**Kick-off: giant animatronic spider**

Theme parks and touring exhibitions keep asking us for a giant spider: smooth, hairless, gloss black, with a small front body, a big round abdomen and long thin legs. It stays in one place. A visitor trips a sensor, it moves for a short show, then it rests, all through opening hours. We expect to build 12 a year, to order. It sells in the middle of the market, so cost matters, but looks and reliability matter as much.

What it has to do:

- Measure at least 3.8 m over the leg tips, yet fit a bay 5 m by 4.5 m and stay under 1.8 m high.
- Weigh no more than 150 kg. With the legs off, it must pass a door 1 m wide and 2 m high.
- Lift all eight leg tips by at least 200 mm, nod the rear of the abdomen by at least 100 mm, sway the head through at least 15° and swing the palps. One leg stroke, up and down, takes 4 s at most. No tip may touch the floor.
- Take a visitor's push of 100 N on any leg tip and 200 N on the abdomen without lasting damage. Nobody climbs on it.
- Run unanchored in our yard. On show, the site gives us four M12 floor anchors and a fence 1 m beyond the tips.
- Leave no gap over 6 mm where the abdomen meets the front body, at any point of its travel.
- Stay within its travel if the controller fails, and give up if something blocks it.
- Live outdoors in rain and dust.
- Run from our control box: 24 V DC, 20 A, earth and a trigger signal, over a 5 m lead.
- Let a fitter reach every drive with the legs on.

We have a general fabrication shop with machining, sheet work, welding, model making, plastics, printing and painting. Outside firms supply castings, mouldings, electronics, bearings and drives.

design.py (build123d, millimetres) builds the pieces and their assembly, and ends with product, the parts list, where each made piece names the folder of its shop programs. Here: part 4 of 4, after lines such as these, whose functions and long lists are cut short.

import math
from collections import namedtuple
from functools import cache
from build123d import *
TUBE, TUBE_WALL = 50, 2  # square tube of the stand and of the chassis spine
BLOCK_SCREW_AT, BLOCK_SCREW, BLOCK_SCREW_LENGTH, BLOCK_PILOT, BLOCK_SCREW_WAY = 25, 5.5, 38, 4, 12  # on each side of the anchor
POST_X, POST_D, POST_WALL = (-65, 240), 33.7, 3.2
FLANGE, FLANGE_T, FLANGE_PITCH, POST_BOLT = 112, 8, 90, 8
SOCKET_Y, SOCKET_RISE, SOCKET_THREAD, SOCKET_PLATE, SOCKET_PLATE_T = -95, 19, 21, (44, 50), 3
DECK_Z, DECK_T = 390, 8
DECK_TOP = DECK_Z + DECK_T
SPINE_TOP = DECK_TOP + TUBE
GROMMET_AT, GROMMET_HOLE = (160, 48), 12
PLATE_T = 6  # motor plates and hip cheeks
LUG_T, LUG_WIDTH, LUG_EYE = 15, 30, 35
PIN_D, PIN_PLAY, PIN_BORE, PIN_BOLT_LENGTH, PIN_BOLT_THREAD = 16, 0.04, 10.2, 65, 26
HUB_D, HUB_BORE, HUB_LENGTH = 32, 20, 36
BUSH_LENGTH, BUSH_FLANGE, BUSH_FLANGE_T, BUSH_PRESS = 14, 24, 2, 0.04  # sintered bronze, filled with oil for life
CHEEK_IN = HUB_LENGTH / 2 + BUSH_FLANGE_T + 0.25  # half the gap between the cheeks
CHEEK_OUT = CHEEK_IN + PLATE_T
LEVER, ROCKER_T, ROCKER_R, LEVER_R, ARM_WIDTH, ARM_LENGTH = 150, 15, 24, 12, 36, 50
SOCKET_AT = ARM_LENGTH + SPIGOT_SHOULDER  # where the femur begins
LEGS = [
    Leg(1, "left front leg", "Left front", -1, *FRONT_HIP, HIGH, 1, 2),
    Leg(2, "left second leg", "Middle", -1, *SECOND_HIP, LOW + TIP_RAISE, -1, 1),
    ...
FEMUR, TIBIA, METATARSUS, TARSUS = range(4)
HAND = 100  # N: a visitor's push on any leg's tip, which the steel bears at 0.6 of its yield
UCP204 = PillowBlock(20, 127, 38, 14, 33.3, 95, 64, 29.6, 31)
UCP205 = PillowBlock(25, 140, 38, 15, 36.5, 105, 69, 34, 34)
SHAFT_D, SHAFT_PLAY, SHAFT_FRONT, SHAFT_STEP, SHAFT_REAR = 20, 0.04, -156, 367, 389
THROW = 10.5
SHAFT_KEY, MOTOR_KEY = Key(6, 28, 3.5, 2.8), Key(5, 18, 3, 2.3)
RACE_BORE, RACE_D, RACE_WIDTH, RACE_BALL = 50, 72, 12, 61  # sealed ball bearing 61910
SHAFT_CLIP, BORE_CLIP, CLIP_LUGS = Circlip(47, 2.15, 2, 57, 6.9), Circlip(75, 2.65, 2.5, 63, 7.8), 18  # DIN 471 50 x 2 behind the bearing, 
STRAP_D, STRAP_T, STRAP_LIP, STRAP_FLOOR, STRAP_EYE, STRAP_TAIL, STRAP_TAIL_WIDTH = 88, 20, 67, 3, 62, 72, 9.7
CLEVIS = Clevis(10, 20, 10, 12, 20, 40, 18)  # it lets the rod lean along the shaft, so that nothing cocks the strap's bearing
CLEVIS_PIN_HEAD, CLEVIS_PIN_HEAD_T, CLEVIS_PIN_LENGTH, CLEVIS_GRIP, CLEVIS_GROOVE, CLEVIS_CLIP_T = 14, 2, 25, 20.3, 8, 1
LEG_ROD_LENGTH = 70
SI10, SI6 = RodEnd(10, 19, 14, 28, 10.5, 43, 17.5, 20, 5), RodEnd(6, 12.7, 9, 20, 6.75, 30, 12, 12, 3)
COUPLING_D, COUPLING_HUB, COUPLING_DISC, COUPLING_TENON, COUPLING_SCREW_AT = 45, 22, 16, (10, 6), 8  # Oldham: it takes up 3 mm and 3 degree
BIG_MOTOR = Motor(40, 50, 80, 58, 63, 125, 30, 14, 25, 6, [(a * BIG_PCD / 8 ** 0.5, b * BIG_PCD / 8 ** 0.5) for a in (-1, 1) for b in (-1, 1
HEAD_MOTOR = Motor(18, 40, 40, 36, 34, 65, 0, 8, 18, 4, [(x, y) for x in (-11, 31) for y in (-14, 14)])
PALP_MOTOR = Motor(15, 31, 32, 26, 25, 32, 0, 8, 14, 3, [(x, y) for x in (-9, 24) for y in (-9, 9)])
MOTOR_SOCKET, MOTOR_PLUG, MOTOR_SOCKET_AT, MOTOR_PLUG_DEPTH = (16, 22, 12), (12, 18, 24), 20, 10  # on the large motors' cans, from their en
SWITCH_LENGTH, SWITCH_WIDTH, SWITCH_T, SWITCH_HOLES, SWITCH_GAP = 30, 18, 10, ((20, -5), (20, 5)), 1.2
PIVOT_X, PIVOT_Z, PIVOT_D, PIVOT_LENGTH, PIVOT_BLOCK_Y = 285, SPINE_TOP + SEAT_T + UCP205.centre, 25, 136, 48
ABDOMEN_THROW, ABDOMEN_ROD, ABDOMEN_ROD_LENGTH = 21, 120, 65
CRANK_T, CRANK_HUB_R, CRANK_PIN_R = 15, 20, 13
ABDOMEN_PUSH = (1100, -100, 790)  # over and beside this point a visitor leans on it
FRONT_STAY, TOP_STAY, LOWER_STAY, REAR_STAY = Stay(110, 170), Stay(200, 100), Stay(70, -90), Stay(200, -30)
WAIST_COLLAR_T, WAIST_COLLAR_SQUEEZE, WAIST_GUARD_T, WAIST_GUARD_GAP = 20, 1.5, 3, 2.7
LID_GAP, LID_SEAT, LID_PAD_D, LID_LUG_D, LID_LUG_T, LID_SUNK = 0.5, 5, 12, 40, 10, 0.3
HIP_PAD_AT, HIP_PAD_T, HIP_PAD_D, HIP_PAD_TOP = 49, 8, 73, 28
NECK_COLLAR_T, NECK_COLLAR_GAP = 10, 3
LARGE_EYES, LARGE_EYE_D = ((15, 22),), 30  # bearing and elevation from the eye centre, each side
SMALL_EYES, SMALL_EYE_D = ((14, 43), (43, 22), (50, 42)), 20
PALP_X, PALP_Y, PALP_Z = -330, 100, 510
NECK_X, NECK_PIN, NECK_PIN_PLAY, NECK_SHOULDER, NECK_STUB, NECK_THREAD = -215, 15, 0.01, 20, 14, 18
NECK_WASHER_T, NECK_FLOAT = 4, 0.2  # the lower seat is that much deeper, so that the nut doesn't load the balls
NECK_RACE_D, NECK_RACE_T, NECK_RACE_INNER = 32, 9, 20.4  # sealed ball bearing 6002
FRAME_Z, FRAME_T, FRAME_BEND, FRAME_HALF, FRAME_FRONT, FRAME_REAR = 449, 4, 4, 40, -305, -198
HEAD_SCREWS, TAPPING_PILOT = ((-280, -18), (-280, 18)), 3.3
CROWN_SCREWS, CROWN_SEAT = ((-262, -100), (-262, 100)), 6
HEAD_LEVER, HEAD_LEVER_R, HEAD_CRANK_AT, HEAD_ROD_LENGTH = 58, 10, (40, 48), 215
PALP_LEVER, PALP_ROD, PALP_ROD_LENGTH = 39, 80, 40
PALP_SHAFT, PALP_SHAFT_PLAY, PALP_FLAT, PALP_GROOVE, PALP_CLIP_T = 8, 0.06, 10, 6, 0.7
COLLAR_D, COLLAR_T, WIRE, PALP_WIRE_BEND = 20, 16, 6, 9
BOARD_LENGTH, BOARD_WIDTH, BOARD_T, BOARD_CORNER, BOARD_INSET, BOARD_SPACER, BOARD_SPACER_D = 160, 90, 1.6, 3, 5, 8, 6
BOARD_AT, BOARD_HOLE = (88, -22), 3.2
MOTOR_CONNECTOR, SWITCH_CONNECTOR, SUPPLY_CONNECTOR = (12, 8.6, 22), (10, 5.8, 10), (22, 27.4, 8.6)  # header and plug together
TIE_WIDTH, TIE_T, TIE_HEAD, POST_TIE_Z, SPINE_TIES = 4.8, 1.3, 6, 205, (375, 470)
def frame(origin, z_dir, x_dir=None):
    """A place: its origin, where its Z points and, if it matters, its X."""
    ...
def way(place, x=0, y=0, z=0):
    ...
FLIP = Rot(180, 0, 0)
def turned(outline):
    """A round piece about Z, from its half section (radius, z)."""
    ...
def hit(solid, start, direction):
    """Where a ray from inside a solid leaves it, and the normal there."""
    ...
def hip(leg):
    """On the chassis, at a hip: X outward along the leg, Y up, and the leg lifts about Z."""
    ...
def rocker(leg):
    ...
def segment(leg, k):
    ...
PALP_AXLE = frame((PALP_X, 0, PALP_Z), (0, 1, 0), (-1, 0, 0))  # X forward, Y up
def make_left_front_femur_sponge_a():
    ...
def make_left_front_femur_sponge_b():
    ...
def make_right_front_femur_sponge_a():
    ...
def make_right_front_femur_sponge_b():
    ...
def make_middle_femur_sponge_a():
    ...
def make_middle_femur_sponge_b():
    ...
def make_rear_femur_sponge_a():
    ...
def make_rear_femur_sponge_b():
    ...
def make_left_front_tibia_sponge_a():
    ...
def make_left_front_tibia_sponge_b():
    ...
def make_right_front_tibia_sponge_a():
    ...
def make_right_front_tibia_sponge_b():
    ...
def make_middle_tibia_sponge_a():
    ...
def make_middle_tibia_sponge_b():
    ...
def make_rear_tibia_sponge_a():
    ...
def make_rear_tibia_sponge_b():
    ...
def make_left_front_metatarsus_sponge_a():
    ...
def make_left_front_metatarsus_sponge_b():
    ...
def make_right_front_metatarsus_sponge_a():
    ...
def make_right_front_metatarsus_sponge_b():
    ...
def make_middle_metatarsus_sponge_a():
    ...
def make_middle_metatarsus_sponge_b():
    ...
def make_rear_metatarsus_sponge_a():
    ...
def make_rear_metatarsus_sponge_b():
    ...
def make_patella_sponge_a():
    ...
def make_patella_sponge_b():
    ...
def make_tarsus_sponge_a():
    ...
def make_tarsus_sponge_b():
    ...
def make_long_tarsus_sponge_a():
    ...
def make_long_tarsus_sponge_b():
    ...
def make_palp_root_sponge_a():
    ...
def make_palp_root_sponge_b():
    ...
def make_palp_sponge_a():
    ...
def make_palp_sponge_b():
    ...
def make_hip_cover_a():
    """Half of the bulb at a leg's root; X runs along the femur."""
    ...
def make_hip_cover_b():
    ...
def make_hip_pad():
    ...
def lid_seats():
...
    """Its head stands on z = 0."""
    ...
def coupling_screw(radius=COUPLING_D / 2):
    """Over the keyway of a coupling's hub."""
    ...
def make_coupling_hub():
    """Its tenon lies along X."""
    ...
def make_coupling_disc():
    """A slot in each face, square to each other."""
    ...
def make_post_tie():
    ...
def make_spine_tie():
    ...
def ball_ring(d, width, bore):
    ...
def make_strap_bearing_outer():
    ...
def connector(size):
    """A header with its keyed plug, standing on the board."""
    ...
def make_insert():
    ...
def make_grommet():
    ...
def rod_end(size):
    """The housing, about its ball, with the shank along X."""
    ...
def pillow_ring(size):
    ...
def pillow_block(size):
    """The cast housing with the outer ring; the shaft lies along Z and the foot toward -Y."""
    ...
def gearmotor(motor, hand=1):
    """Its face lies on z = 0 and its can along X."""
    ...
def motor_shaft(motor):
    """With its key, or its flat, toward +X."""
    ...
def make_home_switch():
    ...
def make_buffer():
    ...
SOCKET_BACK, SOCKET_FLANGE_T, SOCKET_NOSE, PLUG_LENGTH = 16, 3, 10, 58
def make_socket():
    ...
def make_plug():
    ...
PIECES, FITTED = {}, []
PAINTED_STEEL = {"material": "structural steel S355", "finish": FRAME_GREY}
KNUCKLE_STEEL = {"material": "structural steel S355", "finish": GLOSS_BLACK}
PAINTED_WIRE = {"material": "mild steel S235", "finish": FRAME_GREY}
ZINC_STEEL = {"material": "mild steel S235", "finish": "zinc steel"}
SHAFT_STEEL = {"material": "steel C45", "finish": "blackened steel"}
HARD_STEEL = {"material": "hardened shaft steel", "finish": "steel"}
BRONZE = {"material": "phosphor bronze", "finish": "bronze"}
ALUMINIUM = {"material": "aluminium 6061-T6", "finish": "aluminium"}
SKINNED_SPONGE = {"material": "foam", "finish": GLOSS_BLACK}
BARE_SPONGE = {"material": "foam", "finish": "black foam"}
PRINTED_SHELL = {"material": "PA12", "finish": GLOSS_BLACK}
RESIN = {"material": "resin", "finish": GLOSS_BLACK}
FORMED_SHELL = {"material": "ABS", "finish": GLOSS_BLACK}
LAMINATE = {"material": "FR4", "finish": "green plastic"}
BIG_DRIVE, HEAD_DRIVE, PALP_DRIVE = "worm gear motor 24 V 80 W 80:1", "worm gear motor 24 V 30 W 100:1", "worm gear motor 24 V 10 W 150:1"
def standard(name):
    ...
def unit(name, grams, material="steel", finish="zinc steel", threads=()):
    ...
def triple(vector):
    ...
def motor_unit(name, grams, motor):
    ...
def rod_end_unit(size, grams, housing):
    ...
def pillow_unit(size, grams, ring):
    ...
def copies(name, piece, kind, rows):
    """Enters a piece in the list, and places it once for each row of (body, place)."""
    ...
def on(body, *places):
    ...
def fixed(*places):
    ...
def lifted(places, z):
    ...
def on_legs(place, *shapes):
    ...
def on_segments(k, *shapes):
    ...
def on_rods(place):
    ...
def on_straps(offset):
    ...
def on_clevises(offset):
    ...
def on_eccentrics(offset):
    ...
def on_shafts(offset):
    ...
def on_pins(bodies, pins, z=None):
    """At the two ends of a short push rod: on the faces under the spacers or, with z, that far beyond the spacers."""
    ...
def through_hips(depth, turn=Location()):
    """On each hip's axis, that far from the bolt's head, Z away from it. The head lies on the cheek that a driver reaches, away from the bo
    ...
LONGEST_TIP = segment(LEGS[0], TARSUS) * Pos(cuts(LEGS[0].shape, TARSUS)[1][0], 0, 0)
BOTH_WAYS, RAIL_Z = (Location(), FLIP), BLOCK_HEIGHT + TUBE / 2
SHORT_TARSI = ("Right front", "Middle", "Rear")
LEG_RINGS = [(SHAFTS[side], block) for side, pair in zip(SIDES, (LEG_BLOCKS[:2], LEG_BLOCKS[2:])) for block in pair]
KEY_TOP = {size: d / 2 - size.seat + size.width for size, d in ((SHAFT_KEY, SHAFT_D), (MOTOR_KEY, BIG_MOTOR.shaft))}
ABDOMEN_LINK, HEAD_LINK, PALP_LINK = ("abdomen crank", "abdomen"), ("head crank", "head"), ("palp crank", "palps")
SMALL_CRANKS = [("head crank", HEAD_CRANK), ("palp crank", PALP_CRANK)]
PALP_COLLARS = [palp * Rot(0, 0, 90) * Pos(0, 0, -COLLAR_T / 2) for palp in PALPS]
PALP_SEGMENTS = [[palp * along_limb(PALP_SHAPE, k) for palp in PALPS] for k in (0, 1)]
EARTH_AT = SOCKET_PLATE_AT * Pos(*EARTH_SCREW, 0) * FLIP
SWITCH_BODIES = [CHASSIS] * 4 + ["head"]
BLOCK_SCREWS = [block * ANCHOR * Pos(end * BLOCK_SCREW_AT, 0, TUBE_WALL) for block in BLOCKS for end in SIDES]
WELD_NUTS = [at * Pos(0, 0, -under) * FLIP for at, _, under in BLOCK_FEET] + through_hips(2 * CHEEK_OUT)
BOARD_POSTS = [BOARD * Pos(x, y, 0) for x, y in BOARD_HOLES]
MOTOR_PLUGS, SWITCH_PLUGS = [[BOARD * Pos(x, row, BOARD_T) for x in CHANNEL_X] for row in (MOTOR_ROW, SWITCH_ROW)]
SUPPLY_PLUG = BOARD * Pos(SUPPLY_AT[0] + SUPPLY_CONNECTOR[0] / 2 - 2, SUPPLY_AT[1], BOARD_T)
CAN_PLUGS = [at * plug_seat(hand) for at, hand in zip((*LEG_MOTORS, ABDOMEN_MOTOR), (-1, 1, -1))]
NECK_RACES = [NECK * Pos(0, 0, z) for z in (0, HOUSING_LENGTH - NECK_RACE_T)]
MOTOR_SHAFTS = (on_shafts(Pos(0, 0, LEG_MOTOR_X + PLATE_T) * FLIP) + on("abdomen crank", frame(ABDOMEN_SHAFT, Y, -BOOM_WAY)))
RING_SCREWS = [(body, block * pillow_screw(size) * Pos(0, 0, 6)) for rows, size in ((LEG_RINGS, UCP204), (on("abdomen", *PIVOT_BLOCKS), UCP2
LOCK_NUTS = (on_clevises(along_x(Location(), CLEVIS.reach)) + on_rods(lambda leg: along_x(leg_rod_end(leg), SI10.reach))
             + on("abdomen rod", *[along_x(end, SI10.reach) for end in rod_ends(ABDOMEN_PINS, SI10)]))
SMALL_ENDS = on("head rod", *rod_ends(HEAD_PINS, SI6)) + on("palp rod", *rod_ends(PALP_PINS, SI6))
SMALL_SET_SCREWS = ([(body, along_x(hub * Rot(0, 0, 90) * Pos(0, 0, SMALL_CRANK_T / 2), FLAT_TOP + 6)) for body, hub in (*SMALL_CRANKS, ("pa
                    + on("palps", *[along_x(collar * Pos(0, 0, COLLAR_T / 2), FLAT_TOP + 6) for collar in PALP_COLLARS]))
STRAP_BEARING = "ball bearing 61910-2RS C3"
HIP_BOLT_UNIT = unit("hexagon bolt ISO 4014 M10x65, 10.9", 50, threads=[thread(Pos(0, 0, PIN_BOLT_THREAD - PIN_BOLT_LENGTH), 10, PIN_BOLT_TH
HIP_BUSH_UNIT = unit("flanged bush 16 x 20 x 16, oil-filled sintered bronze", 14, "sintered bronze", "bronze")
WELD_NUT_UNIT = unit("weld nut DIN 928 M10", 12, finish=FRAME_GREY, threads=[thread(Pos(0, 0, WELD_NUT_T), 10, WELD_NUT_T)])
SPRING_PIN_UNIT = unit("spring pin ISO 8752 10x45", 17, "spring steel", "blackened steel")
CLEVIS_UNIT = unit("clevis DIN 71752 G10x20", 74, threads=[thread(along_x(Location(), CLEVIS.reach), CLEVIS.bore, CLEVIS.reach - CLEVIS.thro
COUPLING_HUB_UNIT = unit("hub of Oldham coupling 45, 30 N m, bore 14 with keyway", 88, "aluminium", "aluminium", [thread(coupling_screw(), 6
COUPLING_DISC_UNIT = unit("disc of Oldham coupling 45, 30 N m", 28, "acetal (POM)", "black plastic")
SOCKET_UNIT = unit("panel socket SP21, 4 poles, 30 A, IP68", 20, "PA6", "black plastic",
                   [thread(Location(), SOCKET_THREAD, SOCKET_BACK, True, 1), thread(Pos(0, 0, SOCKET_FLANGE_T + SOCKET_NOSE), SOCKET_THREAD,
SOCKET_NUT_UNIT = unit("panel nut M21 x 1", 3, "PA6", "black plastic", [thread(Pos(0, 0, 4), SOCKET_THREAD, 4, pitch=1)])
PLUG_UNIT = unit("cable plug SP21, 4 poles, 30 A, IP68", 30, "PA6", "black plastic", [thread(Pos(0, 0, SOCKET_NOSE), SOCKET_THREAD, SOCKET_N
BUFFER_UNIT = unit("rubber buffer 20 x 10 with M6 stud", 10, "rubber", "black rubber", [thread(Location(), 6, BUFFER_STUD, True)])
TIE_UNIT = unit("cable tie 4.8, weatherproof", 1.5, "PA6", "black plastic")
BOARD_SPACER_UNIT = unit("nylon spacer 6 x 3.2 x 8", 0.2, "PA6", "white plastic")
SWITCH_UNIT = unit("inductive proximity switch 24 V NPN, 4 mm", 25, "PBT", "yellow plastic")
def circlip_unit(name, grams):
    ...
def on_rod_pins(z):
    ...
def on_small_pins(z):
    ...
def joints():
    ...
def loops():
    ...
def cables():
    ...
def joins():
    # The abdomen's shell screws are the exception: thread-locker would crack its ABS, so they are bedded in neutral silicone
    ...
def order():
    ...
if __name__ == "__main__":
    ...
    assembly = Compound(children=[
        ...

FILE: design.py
        *copies("Post flange", make_post_flange(), PAINTED_STEEL, fixed(*[Pos(x, 0, DECK_Z - FLANGE_T) for x in POST_X])),  # Post flange
        *copies("Socket plate", make_socket_plate(), PAINTED_STEEL, fixed(SOCKET_PLATE_AT)),  # Socket plate
        *copies("Block screw", screw(BLOCK_SCREW, BLOCK_SCREW_LENGTH, "pan"), standard("TAPPING 5.5x38"), fixed(*BLOCK_SCREWS)),  # Block screw
        *copies("Socket", make_socket(), SOCKET_UNIT, fixed(SOCKET)),  # Socket
        *copies("Socket nut", nut(SOCKET_THREAD, 4), SOCKET_NUT_UNIT, fixed(SOCKET * Pos(0, 0, -SOCKET_PLATE_T - 4))),  # Socket nut
        *copies("Plug", make_plug(), PLUG_UNIT, fixed(SOCKET * Pos(0, 0, SOCKET_FLANGE_T))),  # Plug
        *copies("Earth lug", sleeve(10, 5.3, 1), unit("ring terminal M5", 0.5, "copper", "tin"), fixed(EARTH_AT)),  # Earth lug
        *copies("Earth screw", screw(5, 12, "cap"), standard("ISO4762 M5x12"), fixed(EARTH_AT * Pos(0, 0, 1))),  # Earth screw
        *copies("Earth nut", nut(5, 6.2), standard("ISO7040 M5"), fixed(EARTH_AT * FLIP * Pos(0, 0, SOCKET_PLATE_T))),  # Earth nut
        *copies("Post tie", make_post_tie(), TIE_UNIT, fixed(HARNESS_AT * Pos(0, 0, POST_TIE_Z))),  # Post tie
        *copies("Spine tie", make_spine_tie(), TIE_UNIT, fixed(*[frame((x, 0, DECK_TOP + TUBE / 2), X, Y) for x in SPINE_TIES])),  # Spine tie
        *copies("Deck", make_deck(), PAINTED_STEEL, fixed(Pos(0, 0, DECK_Z))),  # Deck
        *copies("Cheek", make_cheek(), PAINTED_STEEL, fixed(*[hip(leg) * Pos(0, 0, z) for leg in LEGS for z in (-CHEEK_OUT, CHEEK_IN)])),  # Cheek
        *copies("Spine", make_spine(), PAINTED_STEEL, fixed(Pos(0, 0, DECK_TOP + TUBE / 2))),  # Spine
        *copies("Bridge", make_bridge(), PAINTED_STEEL, fixed(*BRIDGES)),  # Bridge
        *copies("Pivot seat", make_pivot_seat(), PAINTED_STEEL, fixed(Pos(PIVOT_X, 0, SPINE_TOP))),  # Pivot seat
        *copies("Leg motor plate", make_leg_motor_plate(), PAINTED_STEEL, fixed(LEG_MOTOR_PLATE_AT)),  # Leg motor plate
        *copies("Abdomen motor plate", make_abdomen_motor_plate(), PAINTED_STEEL, fixed(ABDOMEN_MOTOR)),  # Abdomen motor plate
        *copies("Lug", make_lug(), PAINTED_STEEL, on("abdomen", ROD_LUG * Pos(0, 0, -LUG_T))),  # Lug
        *copies("Stop post", make_stop_post(), PAINTED_STEEL, fixed(STOP_POST)),  # Stop post
        *copies("Post bolt", screw(POST_BOLT, 16, "hexagon"), standard("ISO4017 M8x16"), fixed(*POST_BOLTS)),  # Post bolt
        *copies("Buffer", make_buffer(), BUFFER_UNIT, fixed(*LEG_BUFFERS, STOP_POST)),  # Buffer
        *copies("Hip pad", make_hip_pad(), BARE_SPONGE, fixed(*[inward(leg, HIP_PAD_AT + HIP_PAD_T / 2) * Rot(0, turn, 0) for leg in LEGS for turn in (180, 0)])),  # Hip pad
        *copies("Hip pin", make_hip_pin(), HARD_STEEL, fixed(*through_hips(PLATE_T))),  # Hip pin
        *copies("Hip bolt", screw(10, PIN_BOLT_LENGTH, "hexagon"), HIP_BOLT_UNIT, fixed(*through_hips(0, FLIP))),  # Hip bolt
        *copies("Weld nut", make_weld_nut(), WELD_NUT_UNIT, fixed(*WELD_NUTS)),  # Weld nut
        *copies("Motion board", make_motion_board(), LAMINATE, fixed(BOARD)),  # Motion board
        *copies("Board spacer", sleeve(BOARD_SPACER_D, BOARD_HOLE, BOARD_SPACER), BOARD_SPACER_UNIT, fixed(*lifted(BOARD_POSTS, -BOARD_SPACER))),  # Board spacer
        *copies("Board screw", screw(3, 16, "pan"), standard("ISO7045 M3x16"), fixed(*lifted(BOARD_POSTS, BOARD_T))),  # Board screw
        *copies("Supply connector", connector(SUPPLY_CONNECTOR), unit("keyed plug and header 5.08, 5 poles, 12 A each", 11, "PA6", "green plastic"), fixed(SUPPLY_PLUG)),  # Supply connector
        *copies("Motor connector", connector(MOTOR_CONNECTOR), unit("keyed plug and header 5.08, 2 poles, 12 A", 4.5, "PA6", "green plastic"), fixed(*MOTOR_PLUGS)),  # Motor connector
        *copies("Switch connector", connector(SWITCH_CONNECTOR), unit("keyed plug and header XH, 3 poles", 0.7, "PA6", "white plastic"), fixed(*SWITCH_PLUGS)),  # Switch connector
        *copies("Grommet", make_grommet(), unit("push-in cable grommet 12 x 8", 0.8, "rubber", "black rubber"), fixed(Pos(*GROMMET_AT, DECK_TOP))),  # Grommet
        *copies("Left shaft", make_left_shaft(), SHAFT_STEEL, on_shafts(Location())[:1]),  # Left shaft
        *copies("Right shaft", make_right_shaft(), SHAFT_STEEL, on_shafts(Location())[1:]),  # Right shaft
        *copies("Shaft key", key(SHAFT_KEY, SHAFT_D), unit("parallel key DIN 6885 A 6x6x28", 8, finish="steel"), on_eccentrics(Pos(-THROW, 0, KEY_AT))),  # Shaft key
        *copies("Coupling key", key(MOTOR_KEY, BIG_MOTOR.shaft), unit("parallel key DIN 6885 A 5x5x18", 3, finish="steel"), on_shafts(COUPLING_KEY)),  # Coupling key
        *copies("Eccentric", make_eccentric(), SHAFT_STEEL, on_eccentrics(FLIP)),  # Eccentric
        *copies("Eccentric screw", screw(6, 25, "set"), standard("ISO4026 M6x25"), on_eccentrics(along_x(Pos(0, 0, -SET_SCREW_AT), KEY_TOP[SHAFT_KEY] - THROW + 25))),  # Eccentric screw
        *copies("Strap bearing inner", ball_ring(RACE_BALL, RACE_WIDTH, RACE_BORE), unit(STRAP_BEARING, 60, finish="steel"), on_eccentrics(Location())),  # Strap bearing inner
        *copies("Strap bearing outer", make_strap_bearing_outer(), unit(STRAP_BEARING, 80, finish="steel"), on_straps(Location())),  # Strap bearing outer
        *copies("Strap", make_strap(), ALUMINIUM, on_straps(FLIP * Pos(0, 0, -STRAP_FLOOR - SEAT_END))),  # Strap
        *copies("Strap clip", circlip(BORE_CLIP), circlip_unit("circlip DIN 472 72x2.5", 18), on_straps(FLIP * Pos(0, 0, SEAT_END))),  # Strap clip
        *copies("Eccentric clip", circlip(SHAFT_CLIP), circlip_unit("circlip DIN 471 50x2", 10), on_eccentrics(Pos(0, 0, SEAT_END))),  # Eccentric clip
        *copies("Clevis", make_clevis(), CLEVIS_UNIT, on_rods(clevis)),  # Clevis
        *copies("Clevis pin", make_clevis_pin(), unit("clevis pin DIN 71751 10x25", 17), on_clevises(Pos(0, 0, CLEVIS.size / 2))),  # Clevis pin
        *copies("Clevis clip", clip(CLEVIS_GROOVE, CLEVIS_CLIP_T), standard("DIN6799 8"), on_clevises(Rot(0, 0, 90) * Pos(0, 0, CLEVIS.size / 2 - CLEVIS_GRIP - CLEVIS_CLIP_T))),  # Clevis clip
        *copies("Leg rod", screw(10, LEG_ROD_LENGTH, "rod"), standard("ROD M10x70"), on_rods(leg_rod)),  # Leg rod
        *copies("Abdomen rod", screw(10, ABDOMEN_ROD_LENGTH, "rod"), standard("ROD M10x65"), on("abdomen rod", push_rod(ABDOMEN_PINS, SI10, ABDOMEN_ROD_LENGTH))),  # Abdomen rod
        *copies("Lock nut", nut(10, SI10.nut), standard("ISO4035 M10"), LOCK_NUTS),  # Lock nut
        *copies("Rod end", rod_end(SI10), rod_end_unit(SI10, 60, True), on_rods(leg_rod_end) + on("abdomen rod", *rod_ends(ABDOMEN_PINS, SI10))),  # Rod end
        *copies("Rod end ball", ball_ring(SI10.ball, SI10.ball_width, SI10.bore), rod_end_unit(SI10, 16, False), on_rod_pins(SI10.ball_width / 2)),  # Rod end ball
        *copies("Rod bolt", screw(10, 30, "hexagon"), standard("ISO4017 M10x30"), on_rod_pins(SI10.ball_width)[:-1]),  # Rod bolt
        *copies("Lug bolt", screw(10, 35, "hexagon"), standard("ISO4017 M10x35"), on_rod_pins(SI10.ball_width)[-1:]),  # Lug bolt
        *copies("Spacer", make_spacer(), ZINC_STEEL, on_legs(lever_pin) + on_pins(ABDOMEN_LINK, ABDOMEN_PINS)[:1]),  # Spacer
        *copies("Long spacer", make_long_spacer(), ZINC_STEEL, on_pins(ABDOMEN_LINK, ABDOMEN_PINS)[1:]),  # Long spacer
        *copies("Coupling hub", make_coupling_hub(), COUPLING_HUB_UNIT, [row for hub in COUPLING_HUBS for row in on_shafts(hub)]),  # Coupling hub
        *copies("Coupling disc", make_coupling_disc(), COUPLING_DISC_UNIT, on_shafts(COUPLING_HUBS[0] * Pos(0, 0, COUPLING_HUB))),  # Coupling disc
        *copies("Coupling screw", screw(6, 12, "set"), standard("ISO4026 M6x12"), on_shafts(COUPLING_HUBS[0] * coupling_screw(KEY_TOP[MOTOR_KEY] + 12))),  # Coupling screw
        *copies("Flag screw", screw(6, 16, "cap"), standard("ISO4762 M6x16"), on_shafts(COUPLING_HUBS[1] * coupling_screw(KEY_TOP[MOTOR_KEY] + 16))),  # Flag screw
        *copies("Shaft block", pillow_block(UCP204), pillow_unit(UCP204, 570, False), fixed(*LEG_BLOCKS)),  # Shaft block
        *copies("Shaft ring", pillow_ring(UCP204), pillow_unit(UCP204, 90, True), LEG_RINGS),  # Shaft ring
        *copies("Pivot block", pillow_block(UCP205), pillow_unit(UCP205, 680, False), fixed(*PIVOT_BLOCKS)),  # Pivot block
        *copies("Pivot ring", pillow_ring(UCP205), pillow_unit(UCP205, 120, True), on("abdomen", *PIVOT_BLOCKS)),  # Pivot ring
        *copies("Ring screw", screw(6, 6, "set"), standard("ISO4026 M6x6"), RING_SCREWS),  # Ring screw
        *copies("Foot washer", sleeve(WASHER_D, 10.5, WASHER_T), standard("ISO7089 M10"), fixed(*[at * Pos(0, 0, foot) for at, foot, _ in BLOCK_FEET])),  # Foot washer
        *copies("Foot bolt", screw(10, 35, "hexagon"), standard("ISO4017 M10x35"), fixed(*[at * Pos(0, 0, foot + WASHER_T) for at, foot, _ in BLOCK_FEET])),  # Foot bolt
        *copies("Left hand motor", gearmotor(BIG_MOTOR, -1), motor_unit(BIG_DRIVE, 2500, BIG_MOTOR), fixed(LEG_MOTORS[0], ABDOMEN_MOTOR)),  # Left hand motor
        *copies("Right hand motor", gearmotor(BIG_MOTOR), motor_unit(BIG_DRIVE, 2500, BIG_MOTOR), fixed(LEG_MOTORS[1])),  # Right hand motor
        *copies("Motor shaft", motor_shaft(BIG_MOTOR), unit(BIG_DRIVE, 200, finish="steel"), MOTOR_SHAFTS),  # Motor shaft
        *copies("Motor plug", connector(MOTOR_PLUG), unit("sealed keyed plug, 2 poles, 15 A", 6, "PA6", "black plastic"), fixed(*CAN_PLUGS)),  # Motor plug
        *copies("Large motor screw", screw(6, 16, "countersunk"), standard("ISO10642 M6x16"), fixed(*MOTOR_SCREWS[0], *MOTOR_SCREWS[1], *MOTOR_SCREWS[2])),  # Large motor screw
        *copies("Home switch", make_home_switch(), SWITCH_UNIT, list(zip(SWITCH_BODIES, SWITCHES))),  # Home switch
        *copies("Switch screw", screw(3, 14, "pan"), standard("ISO7045 M3x14"), [row for body, seats in zip(SWITCH_BODIES, SWITCH_SEATS) for row in on(body, *lifted(seats, SWITCH_T))]),  # Switch screw
        *copies("End rocker", make_end_rocker(), PAINTED_STEEL, on_legs(lambda leg: rocker(leg) * Pos(0, 0, -ROCKER_T / 2), "Left front", "Right front", "Rear")),  # End rocker
        *copies("Middle rocker", make_middle_rocker(), PAINTED_STEEL, on_legs(lambda leg: rocker(leg) * Pos(0, 0, -ROCKER_T / 2), "Middle")),  # Middle rocker
        *copies("Hub", make_hub(), PAINTED_STEEL, on_legs(lambda leg: rocker(leg) * Pos(0, 0, -HUB_LENGTH / 2))),  # Hub
        *copies("Hip bush", turned(HIP_BUSH), HIP_BUSH_UNIT, [(leg.name, rocker(leg) * end * Pos(0, 0, -HUB_LENGTH / 2 - BUSH_FLANGE_T)) for leg in LEGS for end in BOTH_WAYS]),  # Hip bush
        *copies("Spigot", make_spigot(), PAINTED_STEEL, on_legs(lambda leg: along_x(segment(leg, FEMUR), SOCKET_AT))),  # Spigot
        *copies("Femur screw", screw(8, 10, "pan"), standard("ISO7380 M8x10"), [(leg.name, segment(leg, FEMUR) * at) for leg in LEGS for at in FEMUR_SCREWS]),  # Femur screw
        *copies("Femur pin", make_spring_pin(), SPRING_PIN_UNIT, [(leg.name, segment(leg, FEMUR) * at) for leg in LEGS for at in FEMUR_PINS]),  # Femur pin
        *copies("Left front femur tube", make_left_front_femur_tube(), PAINTED_STEEL, on_segments(FEMUR, "Left front")),  # Left front femur tube
        *copies("Right front femur tube", make_right_front_femur_tube(), PAINTED_STEEL, on_segments(FEMUR, "Right front")),  # Right front femur tube
        *copies("Middle femur tube", make_middle_femur_tube(), PAINTED_STEEL, on_segments(FEMUR, "Middle")),  # Middle femur tube
        *copies("Rear femur tube", make_rear_femur_tube(), PAINTED_STEEL, on_segments(FEMUR, "Rear")),  # Rear femur tube
        *copies("Left front tibia tube", make_left_front_tibia_tube(), PAINTED_STEEL, on_segments(TIBIA, "Left front")),  # Left front tibia tube
        *copies("Right front tibia tube", make_right_front_tibia_tube(), PAINTED_STEEL, on_segments(TIBIA, "Right front")),  # Right front tibia tube
        *copies("Middle tibia tube", make_middle_tibia_tube(), PAINTED_STEEL, on_segments(TIBIA, "Middle")),  # Middle tibia tube
        *copies("Rear tibia tube", make_rear_tibia_tube(), PAINTED_STEEL, on_segments(TIBIA, "Rear")),  # Rear tibia tube
        *copies("Left front metatarsus tube", make_left_front_metatarsus_tube(), PAINTED_STEEL, on_segments(METATARSUS, "Left front")),  # Left front metatarsus tube
        *copies("Right front metatarsus tube", make_right_front_metatarsus_tube(), PAINTED_STEEL, on_segments(METATARSUS, "Right front")),  # Right front metatarsus tube
        *copies("Middle metatarsus tube", make_middle_metatarsus_tube(), PAINTED_STEEL, on_segments(METATARSUS, "Middle")),  # Middle metatarsus tube
        *copies("Rear metatarsus tube", make_rear_metatarsus_tube(), PAINTED_STEEL, on_segments(METATARSUS, "Rear")),  # Rear metatarsus tube
        *copies("Long tarsus tube", make_long_tarsus_tube(), PAINTED_STEEL, on_segments(TARSUS, "Left front")),  # Long tarsus tube
        *copies("Tarsus tube", make_tarsus_tube(), PAINTED_STEEL, on_segments(TARSUS, *SHORT_TARSI)),  # Tarsus tube
        *copies("Knee plate", make_knee_plate(), KNUCKLE_STEEL, on_legs(lambda leg: knuckle(leg, TIBIA))),  # Knee plate
        *copies("Shin plate", make_shin_plate(), KNUCKLE_STEEL, on_legs(lambda leg: knuckle(leg, METATARSUS))),  # Shin plate
        *copies("Ankle plate", make_ankle_plate(), KNUCKLE_STEEL, on_legs(lambda leg: knuckle(leg, TARSUS))),  # Ankle plate
        *copies("Hip cover A", make_hip_cover_a(), PRINTED_SHELL, on_segments(FEMUR)),  # Hip cover A
        *copies("Hip cover B", make_hip_cover_b(), PRINTED_SHELL, on_segments(FEMUR)),  # Hip cover B
        *copies("Left front femur sponge A", make_left_front_femur_sponge_a(), SKINNED_SPONGE, on_segments(FEMUR, "Left front")),  # Left front femur sponge A
        *copies("Left front femur sponge B", make_left_front_femur_sponge_b(), SKINNED_SPONGE, on_segments(FEMUR, "Left front")),  # Left front femur sponge B
        *copies("Right front femur sponge A", make_right_front_femur_sponge_a(), SKINNED_SPONGE, on_segments(FEMUR, "Right front")),  # Right front femur sponge A
        *copies("Right front femur sponge B", make_right_front_femur_sponge_b(), SKINNED_SPONGE, on_segments(FEMUR, "Right front")),  # Right front femur sponge B
        *copies("Middle femur sponge A", make_middle_femur_sponge_a(), SKINNED_SPONGE, on_segments(FEMUR, "Middle")),  # Middle femur sponge A
        *copies("Middle femur sponge B", make_middle_femur_sponge_b(), SKINNED_SPONGE, on_segments(FEMUR, "Middle")),  # Middle femur sponge B
        *copies("Rear femur sponge A", make_rear_femur_sponge_a(), SKINNED_SPONGE, on_segments(FEMUR, "Rear")),  # Rear femur sponge A
        *copies("Rear femur sponge B", make_rear_femur_sponge_b(), SKINNED_SPONGE, on_segments(FEMUR, "Rear")),  # Rear femur sponge B
        *copies("Patella sponge A", make_patella_sponge_a(), SKINNED_SPONGE, on_segments(TIBIA)),  # Patella sponge A
        *copies("Patella sponge B", make_patella_sponge_b(), SKINNED_SPONGE, on_segments(TIBIA)),  # Patella sponge B
        *copies("Left front tibia sponge A", make_left_front_tibia_sponge_a(), SKINNED_SPONGE, on_segments(TIBIA, "Left front")),  # Left front tibia sponge A
        *copies("Left front tibia sponge B", make_left_front_tibia_sponge_b(), SKINNED_SPONGE, on_segments(TIBIA, "Left front")),  # Left front tibia sponge B
        *copies("Right front tibia sponge A", make_right_front_tibia_sponge_a(), SKINNED_SPONGE, on_segments(TIBIA, "Right front")),  # Right front tibia sponge A
        *copies("Right front tibia sponge B", make_right_front_tibia_sponge_b(), SKINNED_SPONGE, on_segments(TIBIA, "Right front")),  # Right front tibia sponge B
        *copies("Middle tibia sponge A", make_middle_tibia_sponge_a(), SKINNED_SPONGE, on_segments(TIBIA, "Middle")),  # Middle tibia sponge A
        *copies("Middle tibia sponge B", make_middle_tibia_sponge_b(), SKINNED_SPONGE, on_segments(TIBIA, "Middle")),  # Middle tibia sponge B
        *copies("Rear tibia sponge A", make_rear_tibia_sponge_a(), SKINNED_SPONGE, on_segments(TIBIA, "Rear")),  # Rear tibia sponge A
        *copies("Rear tibia sponge B", make_rear_tibia_sponge_b(), SKINNED_SPONGE, on_segments(TIBIA, "Rear")),  # Rear tibia sponge B
        *copies("Left front metatarsus sponge A", make_left_front_metatarsus_sponge_a(), SKINNED_SPONGE, on_segments(METATARSUS, "Left front")),  # Left front metatarsus sponge A
        *copies("Left front metatarsus sponge B", make_left_front_metatarsus_sponge_b(), SKINNED_SPONGE, on_segments(METATARSUS, "Left front")),  # Left front metatarsus sponge B
        *copies("Right front metatarsus sponge A", make_right_front_metatarsus_sponge_a(), SKINNED_SPONGE, on_segments(METATARSUS, "Right front")),  # Right front metatarsus sponge A
        *copies("Right front metatarsus sponge B", make_right_front_metatarsus_sponge_b(), SKINNED_SPONGE, on_segments(METATARSUS, "Right front")),  # Right front metatarsus sponge B
        *copies("Middle metatarsus sponge A", make_middle_metatarsus_sponge_a(), SKINNED_SPONGE, on_segments(METATARSUS, "Middle")),  # Middle metatarsus sponge A
        *copies("Middle metatarsus sponge B", make_middle_metatarsus_sponge_b(), SKINNED_SPONGE, on_segments(METATARSUS, "Middle")),  # Middle metatarsus sponge B
        *copies("Rear metatarsus sponge A", make_rear_metatarsus_sponge_a(), SKINNED_SPONGE, on_segments(METATARSUS, "Rear")),  # Rear metatarsus sponge A
        *copies("Rear metatarsus sponge B", make_rear_metatarsus_sponge_b(), SKINNED_SPONGE, on_segments(METATARSUS, "Rear")),  # Rear metatarsus sponge B
        *copies("Long tarsus sponge A", make_long_tarsus_sponge_a(), SKINNED_SPONGE, on_segments(TARSUS, "Left front")),  # Long tarsus sponge A
        *copies("Long tarsus sponge B", make_long_tarsus_sponge_b(), SKINNED_SPONGE, on_segments(TARSUS, "Left front")),  # Long tarsus sponge B
        *copies("Tarsus sponge A", make_tarsus_sponge_a(), SKINNED_SPONGE, on_segments(TARSUS, *SHORT_TARSI)),  # Tarsus sponge A
        *copies("Tarsus sponge B", make_tarsus_sponge_b(), SKINNED_SPONGE, on_segments(TARSUS, *SHORT_TARSI)),  # Tarsus sponge B
        *copies("Palp root sponge A", make_palp_root_sponge_a(), SKINNED_SPONGE, on("palps", *PALP_SEGMENTS[0])),  # Palp root sponge A
        *copies("Palp root sponge B", make_palp_root_sponge_b(), SKINNED_SPONGE, on("palps", *PALP_SEGMENTS[0])),  # Palp root sponge B
        *copies("Palp sponge A", make_palp_sponge_a(), SKINNED_SPONGE, on("palps", *PALP_SEGMENTS[1])),  # Palp sponge A
        *copies("Palp sponge B", make_palp_sponge_b(), SKINNED_SPONGE, on("palps", *PALP_SEGMENTS[1])),  # Palp sponge B
        *copies("Left front carapace", make_left_front_carapace(), PRINTED_SHELL, fixed(Location())),  # Left front carapace
        *copies("Left rear carapace", make_left_rear_carapace(), PRINTED_SHELL, fixed(Location())),  # Left rear carapace
        *copies("Right front carapace", make_right_front_carapace(), PRINTED_SHELL, fixed(Location())),  # Right front carapace
        *copies("Right rear carapace", make_right_rear_carapace(), PRINTED_SHELL, fixed(Location())),  # Right rear carapace
        *copies("Left front belly", make_left_front_belly(), PRINTED_SHELL, fixed(Location())),  # Left front belly
        *copies("Left rear belly", make_left_rear_belly(), PRINTED_SHELL, fixed(Location())),  # Left rear belly
        *copies("Right front belly", make_right_front_belly(), PRINTED_SHELL, fixed(Location())),  # Right front belly
        *copies("Right rear belly", make_right_rear_belly(), PRINTED_SHELL, fixed(Location())),  # Right rear belly
        *copies("Waist trough", make_waist_trough(), PRINTED_SHELL, fixed(Location())),  # Waist trough
        *copies("Lid", make_lid(), PRINTED_SHELL, fixed(Location())),  # Lid
        *copies("Insert", make_insert(), standard("INSERT M4x8"), fixed(*lifted(lid_seats(), -LID_SEAT), *CARAPACE_INSERTS)),  # Insert
        *copies("Carapace screw", screw(4, 16, "cap"), standard("ISO4762 M4x16"), fixed(*lifted(CARAPACE_INSERTS, DECK_T))),  # Carapace screw
        *copies("Lid screw", screw(4, 12, "countersunk"), {**standard("ISO10642 M4x12"), "finish": "blackened steel"}, fixed(*lifted(lid_seats(), -LID_SUNK))),  # Lid screw
        *copies("Belly screw", screw(5, 16, "cap"), standard("ISO4762 M5x16"), fixed(*BELLY_SCREWS)),  # Belly screw
        *copies("Neck collar", make_neck_collar(), BARE_SPONGE, fixed(*[NECK_COLLAR_AT * Pos(0, 0, NECK_COLLAR_T / 2) * side for side in BOTH_WAYS[::-1]])),  # Neck collar
        *copies("Boom", make_boom(), PAINTED_STEEL, on("abdomen", BOOM_AT)),  # Boom
        *copies("Pivot shaft", make_pivot_shaft(), PAINTED_STEEL, on("abdomen", BOOM_AT * Pos(0, 0, -PIVOT_LENGTH / 2))),  # Pivot shaft
        *copies("Boom flange", make_boom_flange(), PAINTED_STEEL, on("abdomen", *BOOM_FLANGES)),  # Boom flange
        *copies("Flange bolt", screw(10, 30, "hexagon"), standard("ISO4017 M10x30"), on("abdomen", *FLANGE_BOLTS)),  # Flange bolt
        *copies("Flange nut", nut(10, NUT_T), standard("ISO7040 M10"), on("abdomen", *[at * FLIP for at in lifted(FLANGE_BOLTS, -2 * FLANGE_T)])),  # Flange nut
        *copies("Abdomen crank", make_abdomen_crank(), ZINC_STEEL, on("abdomen crank", ABDOMEN_CRANK)),  # Abdomen crank
        *copies("Crank screw", screw(6, 10, "set"), standard("ISO4026 M6x10"), on("abdomen crank", along_x(ABDOMEN_CRANK * Rot(0, 0, 180) * Pos(0, 0, CRANK_T / 2), KEY_TOP[MOTOR_KEY] + 10))),  # Crank screw
        *copies("Cage spine", make_cage_spine(), PAINTED_STEEL, on("abdomen", CAGE_AT)),  # Cage spine

        *copies("Front stay", make_front_stay(), PAINTED_STEEL, on("abdomen", stay_place(FRONT_STAY))),  # Front stay
        *copies("Top stay", make_top_stay(), PAINTED_STEEL, on("abdomen", stay_place(TOP_STAY))),  # Top stay
        *copies("Lower stay", make_lower_stay(), PAINTED_STEEL, on("abdomen", stay_place(LOWER_STAY))),  # Lower stay
        *copies("Rear stay", make_rear_stay(), PAINTED_STEEL, on("abdomen", stay_place(REAR_STAY))),  # Rear stay
        *copies("Keel", make_keel(), PAINTED_WIRE, on("abdomen", KEEL_AT)),  # Keel
        *copies("Waist collar", make_waist_collar(), BARE_SPONGE, on("abdomen", *[WAIST_COLLAR_AT * Pos(0, 0, -WAIST_COLLAR_T / 2) * side for side in BOTH_WAYS])),  # Waist collar
        *copies("Left abdomen shell", make_left_abdomen_shell(), FORMED_SHELL, on("abdomen", WAIST)),  # Left abdomen shell
        *copies("Right abdomen shell", make_right_abdomen_shell(), FORMED_SHELL, on("abdomen", WAIST)),  # Right abdomen shell
        *copies("Left waist guard", make_left_waist_guard(), PRINTED_SHELL, on("abdomen", WAIST_GUARD_AT)),  # Left waist guard
        *copies("Right waist guard", make_right_waist_guard(), PRINTED_SHELL, on("abdomen", WAIST_GUARD_AT)),  # Right waist guard
        *copies("Shell screw", screw(4, 10, "countersunk"), {**standard("ISO10642 M4x10"), "finish": "blackened steel"}, on("abdomen", *keel_screws(-1), *keel_screws(1))),  # Shell screw
        *copies("Left spinneret half", make_left_spinneret_half(), PRINTED_SHELL, on("abdomen", SPINNERET_AT)),  # Left spinneret half
        *copies("Right spinneret half", make_right_spinneret_half(), PRINTED_SHELL, on("abdomen", SPINNERET_AT)),  # Right spinneret half
        *copies("Neck housing", make_neck_housing(), ALUMINIUM, fixed(NECK)),  # Neck housing
        *copies("Housing screw", screw(5, 12, "cap"), standard("ISO4762 M5x12"), fixed(*HOUSING_SCREWS)),  # Housing screw
        *copies("Neck bearing outer", sleeve(NECK_RACE_D, NECK_RACE_INNER + 0.4, NECK_RACE_T), standard("BEARING 6002"), fixed(*NECK_RACES)),  # Neck bearing outer
        *copies("Neck bearing inner", sleeve(NECK_RACE_INNER, NECK_PIN, NECK_RACE_T), standard("BEARING 6002"), on("head", *NECK_RACES)),  # Neck bearing inner
        *copies("Bearing spacer", make_bearing_spacer(), ZINC_STEEL, on("head", NECK * Pos(0, 0, NECK_RACE_T))),  # Bearing spacer
        *copies("Neck pin", make_neck_pin(), PAINTED_STEEL, on("head", NECK)),  # Neck pin
        *copies("Neck washer", make_neck_washer(), ZINC_STEEL, on("head", NECK * Pos(0, 0, -NECK_WASHER_T))),  # Neck washer
        *copies("Neck nut", nut(10, NUT_T), standard("ISO7040 M10"), on("head", NECK * Pos(0, 0, -NECK_WASHER_T) * FLIP)),  # Neck nut
        *copies("Head frame", make_head_frame(), PAINTED_STEEL, on("head", Pos(0, 0, FRAME_Z))),  # Head frame
        *copies("Lever post", make_lever_post(), PAINTED_STEEL, on("head", LEVER_POST)),  # Lever post
        *copies("Head motor", gearmotor(HEAD_MOTOR), motor_unit(HEAD_DRIVE, 390, HEAD_MOTOR), fixed(HEAD_MOTOR_AT)),  # Head motor
        *copies("Head motor shaft", motor_shaft(HEAD_MOTOR), unit(HEAD_DRIVE, 30, finish="steel"), on("head crank", HEAD_MOTOR_AT * Rot(0, 0, 180))),  # Head motor shaft
        *copies("Head motor screw", screw(4, 16, "countersunk"), standard("ISO10642 M4x16"), fixed(*MOTOR_SCREWS[3])),  # Head motor screw
        *copies("Palp motor", gearmotor(PALP_MOTOR), motor_unit(PALP_DRIVE, 180, PALP_MOTOR), on("head", PALP_MOTOR_AT)),  # Palp motor
        *copies("Palp motor shaft", motor_shaft(PALP_MOTOR), unit(PALP_DRIVE, 20, finish="steel"), on("palp crank", PALP_MOTOR_AT * Rot(0, 0, 90))),  # Palp motor shaft
        *copies("Palp motor screw", screw(3, 10, "countersunk"), standard("ISO10642 M3x10"), on("head", *MOTOR_SCREWS[4])),  # Palp motor screw
        *copies("Small crank", make_small_crank(), ZINC_STEEL, SMALL_CRANKS),  # Small crank
        *copies("Palp lever", make_palp_lever(), ZINC_STEEL, on("palps", PALP_LEVER_AT)),  # Palp lever
        *copies("Small set screw", screw(4, 6, "set"), standard("ISO4026 M4x6"), SMALL_SET_SCREWS),  # Small set screw
        *copies("Head rod", screw(6, HEAD_ROD_LENGTH, "rod"), standard("ROD M6x215"), on("head rod", push_rod(HEAD_PINS, SI6, HEAD_ROD_LENGTH))),  # Head rod
        *copies("Palp rod", screw(6, PALP_ROD_LENGTH, "rod"), standard("ROD M6x40"), on("palp rod", push_rod(PALP_PINS, SI6, PALP_ROD_LENGTH))),  # Palp rod
        *copies("Small lock nut", nut(6, SI6.nut), standard("ISO4035 M6"), [(body, along_x(end, SI6.reach)) for body, end in SMALL_ENDS]),  # Small lock nut
        *copies("Small rod end", rod_end(SI6), rod_end_unit(SI6, 22, True), SMALL_ENDS),  # Small rod end
        *copies("Small ball", ball_ring(SI6.ball, SI6.ball_width, SI6.bore), rod_end_unit(SI6, 5, False), on_small_pins(SI6.ball_width / 2)),  # Small ball
        *copies("Small rod screw", screw(6, 20, "cap"), standard("ISO4762 M6x20"), on_small_pins(SI6.ball_width)),  # Small rod screw
        *copies("Small spacer", make_small_spacer(), ZINC_STEEL, on_pins(HEAD_LINK, HEAD_PINS)[:1] + on_pins(PALP_LINK, PALP_PINS)),  # Small spacer
        *copies("Palp bush", make_palp_bush(), BRONZE, on("head", *PALP_BUSHES)),  # Palp bush
        *copies("Palp shaft", make_palp_shaft(), SHAFT_STEEL, on("palps", PALP_SHAFT_AT)),  # Palp shaft
        *copies("Palp clip", clip(PALP_GROOVE, PALP_CLIP_T), standard("DIN6799 6"), on("palps", *[PALP_AXLE * Rot(0, 0, 180) * end * Pos(0, 0, PALP_CLIP_AT) for end in BOTH_WAYS])),  # Palp clip
        *copies("Palp collar", make_palp_collar(), PAINTED_STEEL, on("palps", *PALP_COLLARS)),  # Palp collar
        *copies("Palp wire", make_palp_wire(), PAINTED_WIRE, on("palps", *[at * Pos(COLLAR_D / 2, 0, 0) * FLIP for at in PALP_SEGMENTS[0]])),  # Palp wire
        *copies("Head crown", make_head_crown(), PRINTED_SHELL, on("head", Location())),  # Head crown
        *copies("Head jaw", make_head_jaw(), PRINTED_SHELL, on("head", Location())),  # Head jaw
        *copies("Jaw screw", screw(4.2, 16, "pan"), standard("TAPPING 4.2x16"), on("head", *[Pos(x, y, FRAME_Z + FRAME_T) for x, y in HEAD_SCREWS])),  # Jaw screw
        *copies("Crown screw", screw(4.2, 16, "pan"), standard("TAPPING 4.2x16"), on("head", *[Pos(x, y, PALP_Z - CROWN_SEAT) * FLIP for x, y in CROWN_SCREWS])),  # Crown screw
        *copies("Large eye", make_large_eye(), RESIN, on("head", *eyes(LARGE_EYES))),  # Large eye
        *copies("Small eye", make_small_eye(), RESIN, on("head", *eyes(SMALL_EYES))),  # Small eye
        *copies("Fang", make_fang(), RESIN, on("head", *FANGS)),  # Fang
    ])

    product = {
        "name": "Giant animatronic spider",
        "yearly": 12,
        "pieces": PIECES,
        "bodies": {body: [copy.name for copy in FITTED if copy.body == body] for body in dict.fromkeys(copy.body for copy in FITTED)},
        "joins": joins(),
        "joints": joints(),
        "loops": loops(),
        # The motors would stall at twice their rated torque, but their drivers chop the current at the rated value: that is their peak.
        "drives": [
            {"joint": "left shaft turn", "by": ["Left hand motor-1", "Motor shaft-1"], "rated": 15, "peak": 15, "speed": 114},
            {"joint": "right shaft turn", "by": ["Right hand motor-1", "Motor shaft-2"], "rated": 15, "peak": 15, "speed": 114},
            {"joint": "abdomen crank turn", "by": ["Left hand motor-2", "Motor shaft-3"], "rated": 15, "peak": 15, "speed": 114},
            {"joint": "head crank turn", "by": ["Head motor-1", "Head motor shaft-1"], "rated": 3, "peak": 3, "speed": 120},
            {"joint": "palp crank turn", "by": ["Palp motor-1", "Palp motor shaft-1"], "rated": 1.2, "peak": 1.2, "speed": 120},
        ],
        # One rail: 24 V, 20 A from the control box, whose stop button drops the relay that feeds it. The lead brings 24 V, return, earth and the trigger.
        # The motion board makes 5 V, 20 mA for its controller. Each channel is a reversing H-bridge with a current limit set by a resistor, a fuse, and an input for a home switch:
        # 1 palps 0.4 A (fuse 0.5), 2 head 1.3 A (1.5), 3 right legs, 4 abdomen and 5 left legs 3.3 A each (3.5). With all five stalled that is 12 A. The home switches take 24 V, 10 mA (one fuse, 0.5 A).
        # The controller reads each current. Where it rises an eighth of the limit over that of a free turn, the motor backs off a quarter turn and stays off until the next trigger.
        # The cables, in order: lead, harness, earth wire, then motor and home switch of each channel. The worm gears hold without power, so there is no brake.
        "cables": cables(),
        "order": order(),
        "show": [{"move": {"left shaft turn": 720, "right shaft turn": -720, "abdomen crank turn": 360, "head crank turn": 720, "palp crank turn": 720}, "seconds": 6.5, "steady": True}],
        "tools": [{"on": "Long tarsus tube-1", "at": triple(LONGEST_TIP.position), "payload_kg": 0}],  # the furthest tip; it carries nothing
        "spec": {"grams": 120000, "volts": 24, "watts": 290,
                 "loads": [*[{"on": "Long tarsus tube-1", "newtons": HAND, "way": triple(push), "at": triple(LONGEST_TIP.position)} for push in (-Z, way(LONGEST_TIP, z=1))],
                           *[{"on": "Left abdomen shell-1", "newtons": 2 * HAND, "way": triple(push), "at": triple(hit(WAIST * abdomen_hull(), ABDOMEN_PUSH, -push)[0])} for push in (-Z, Y)]]},
    }
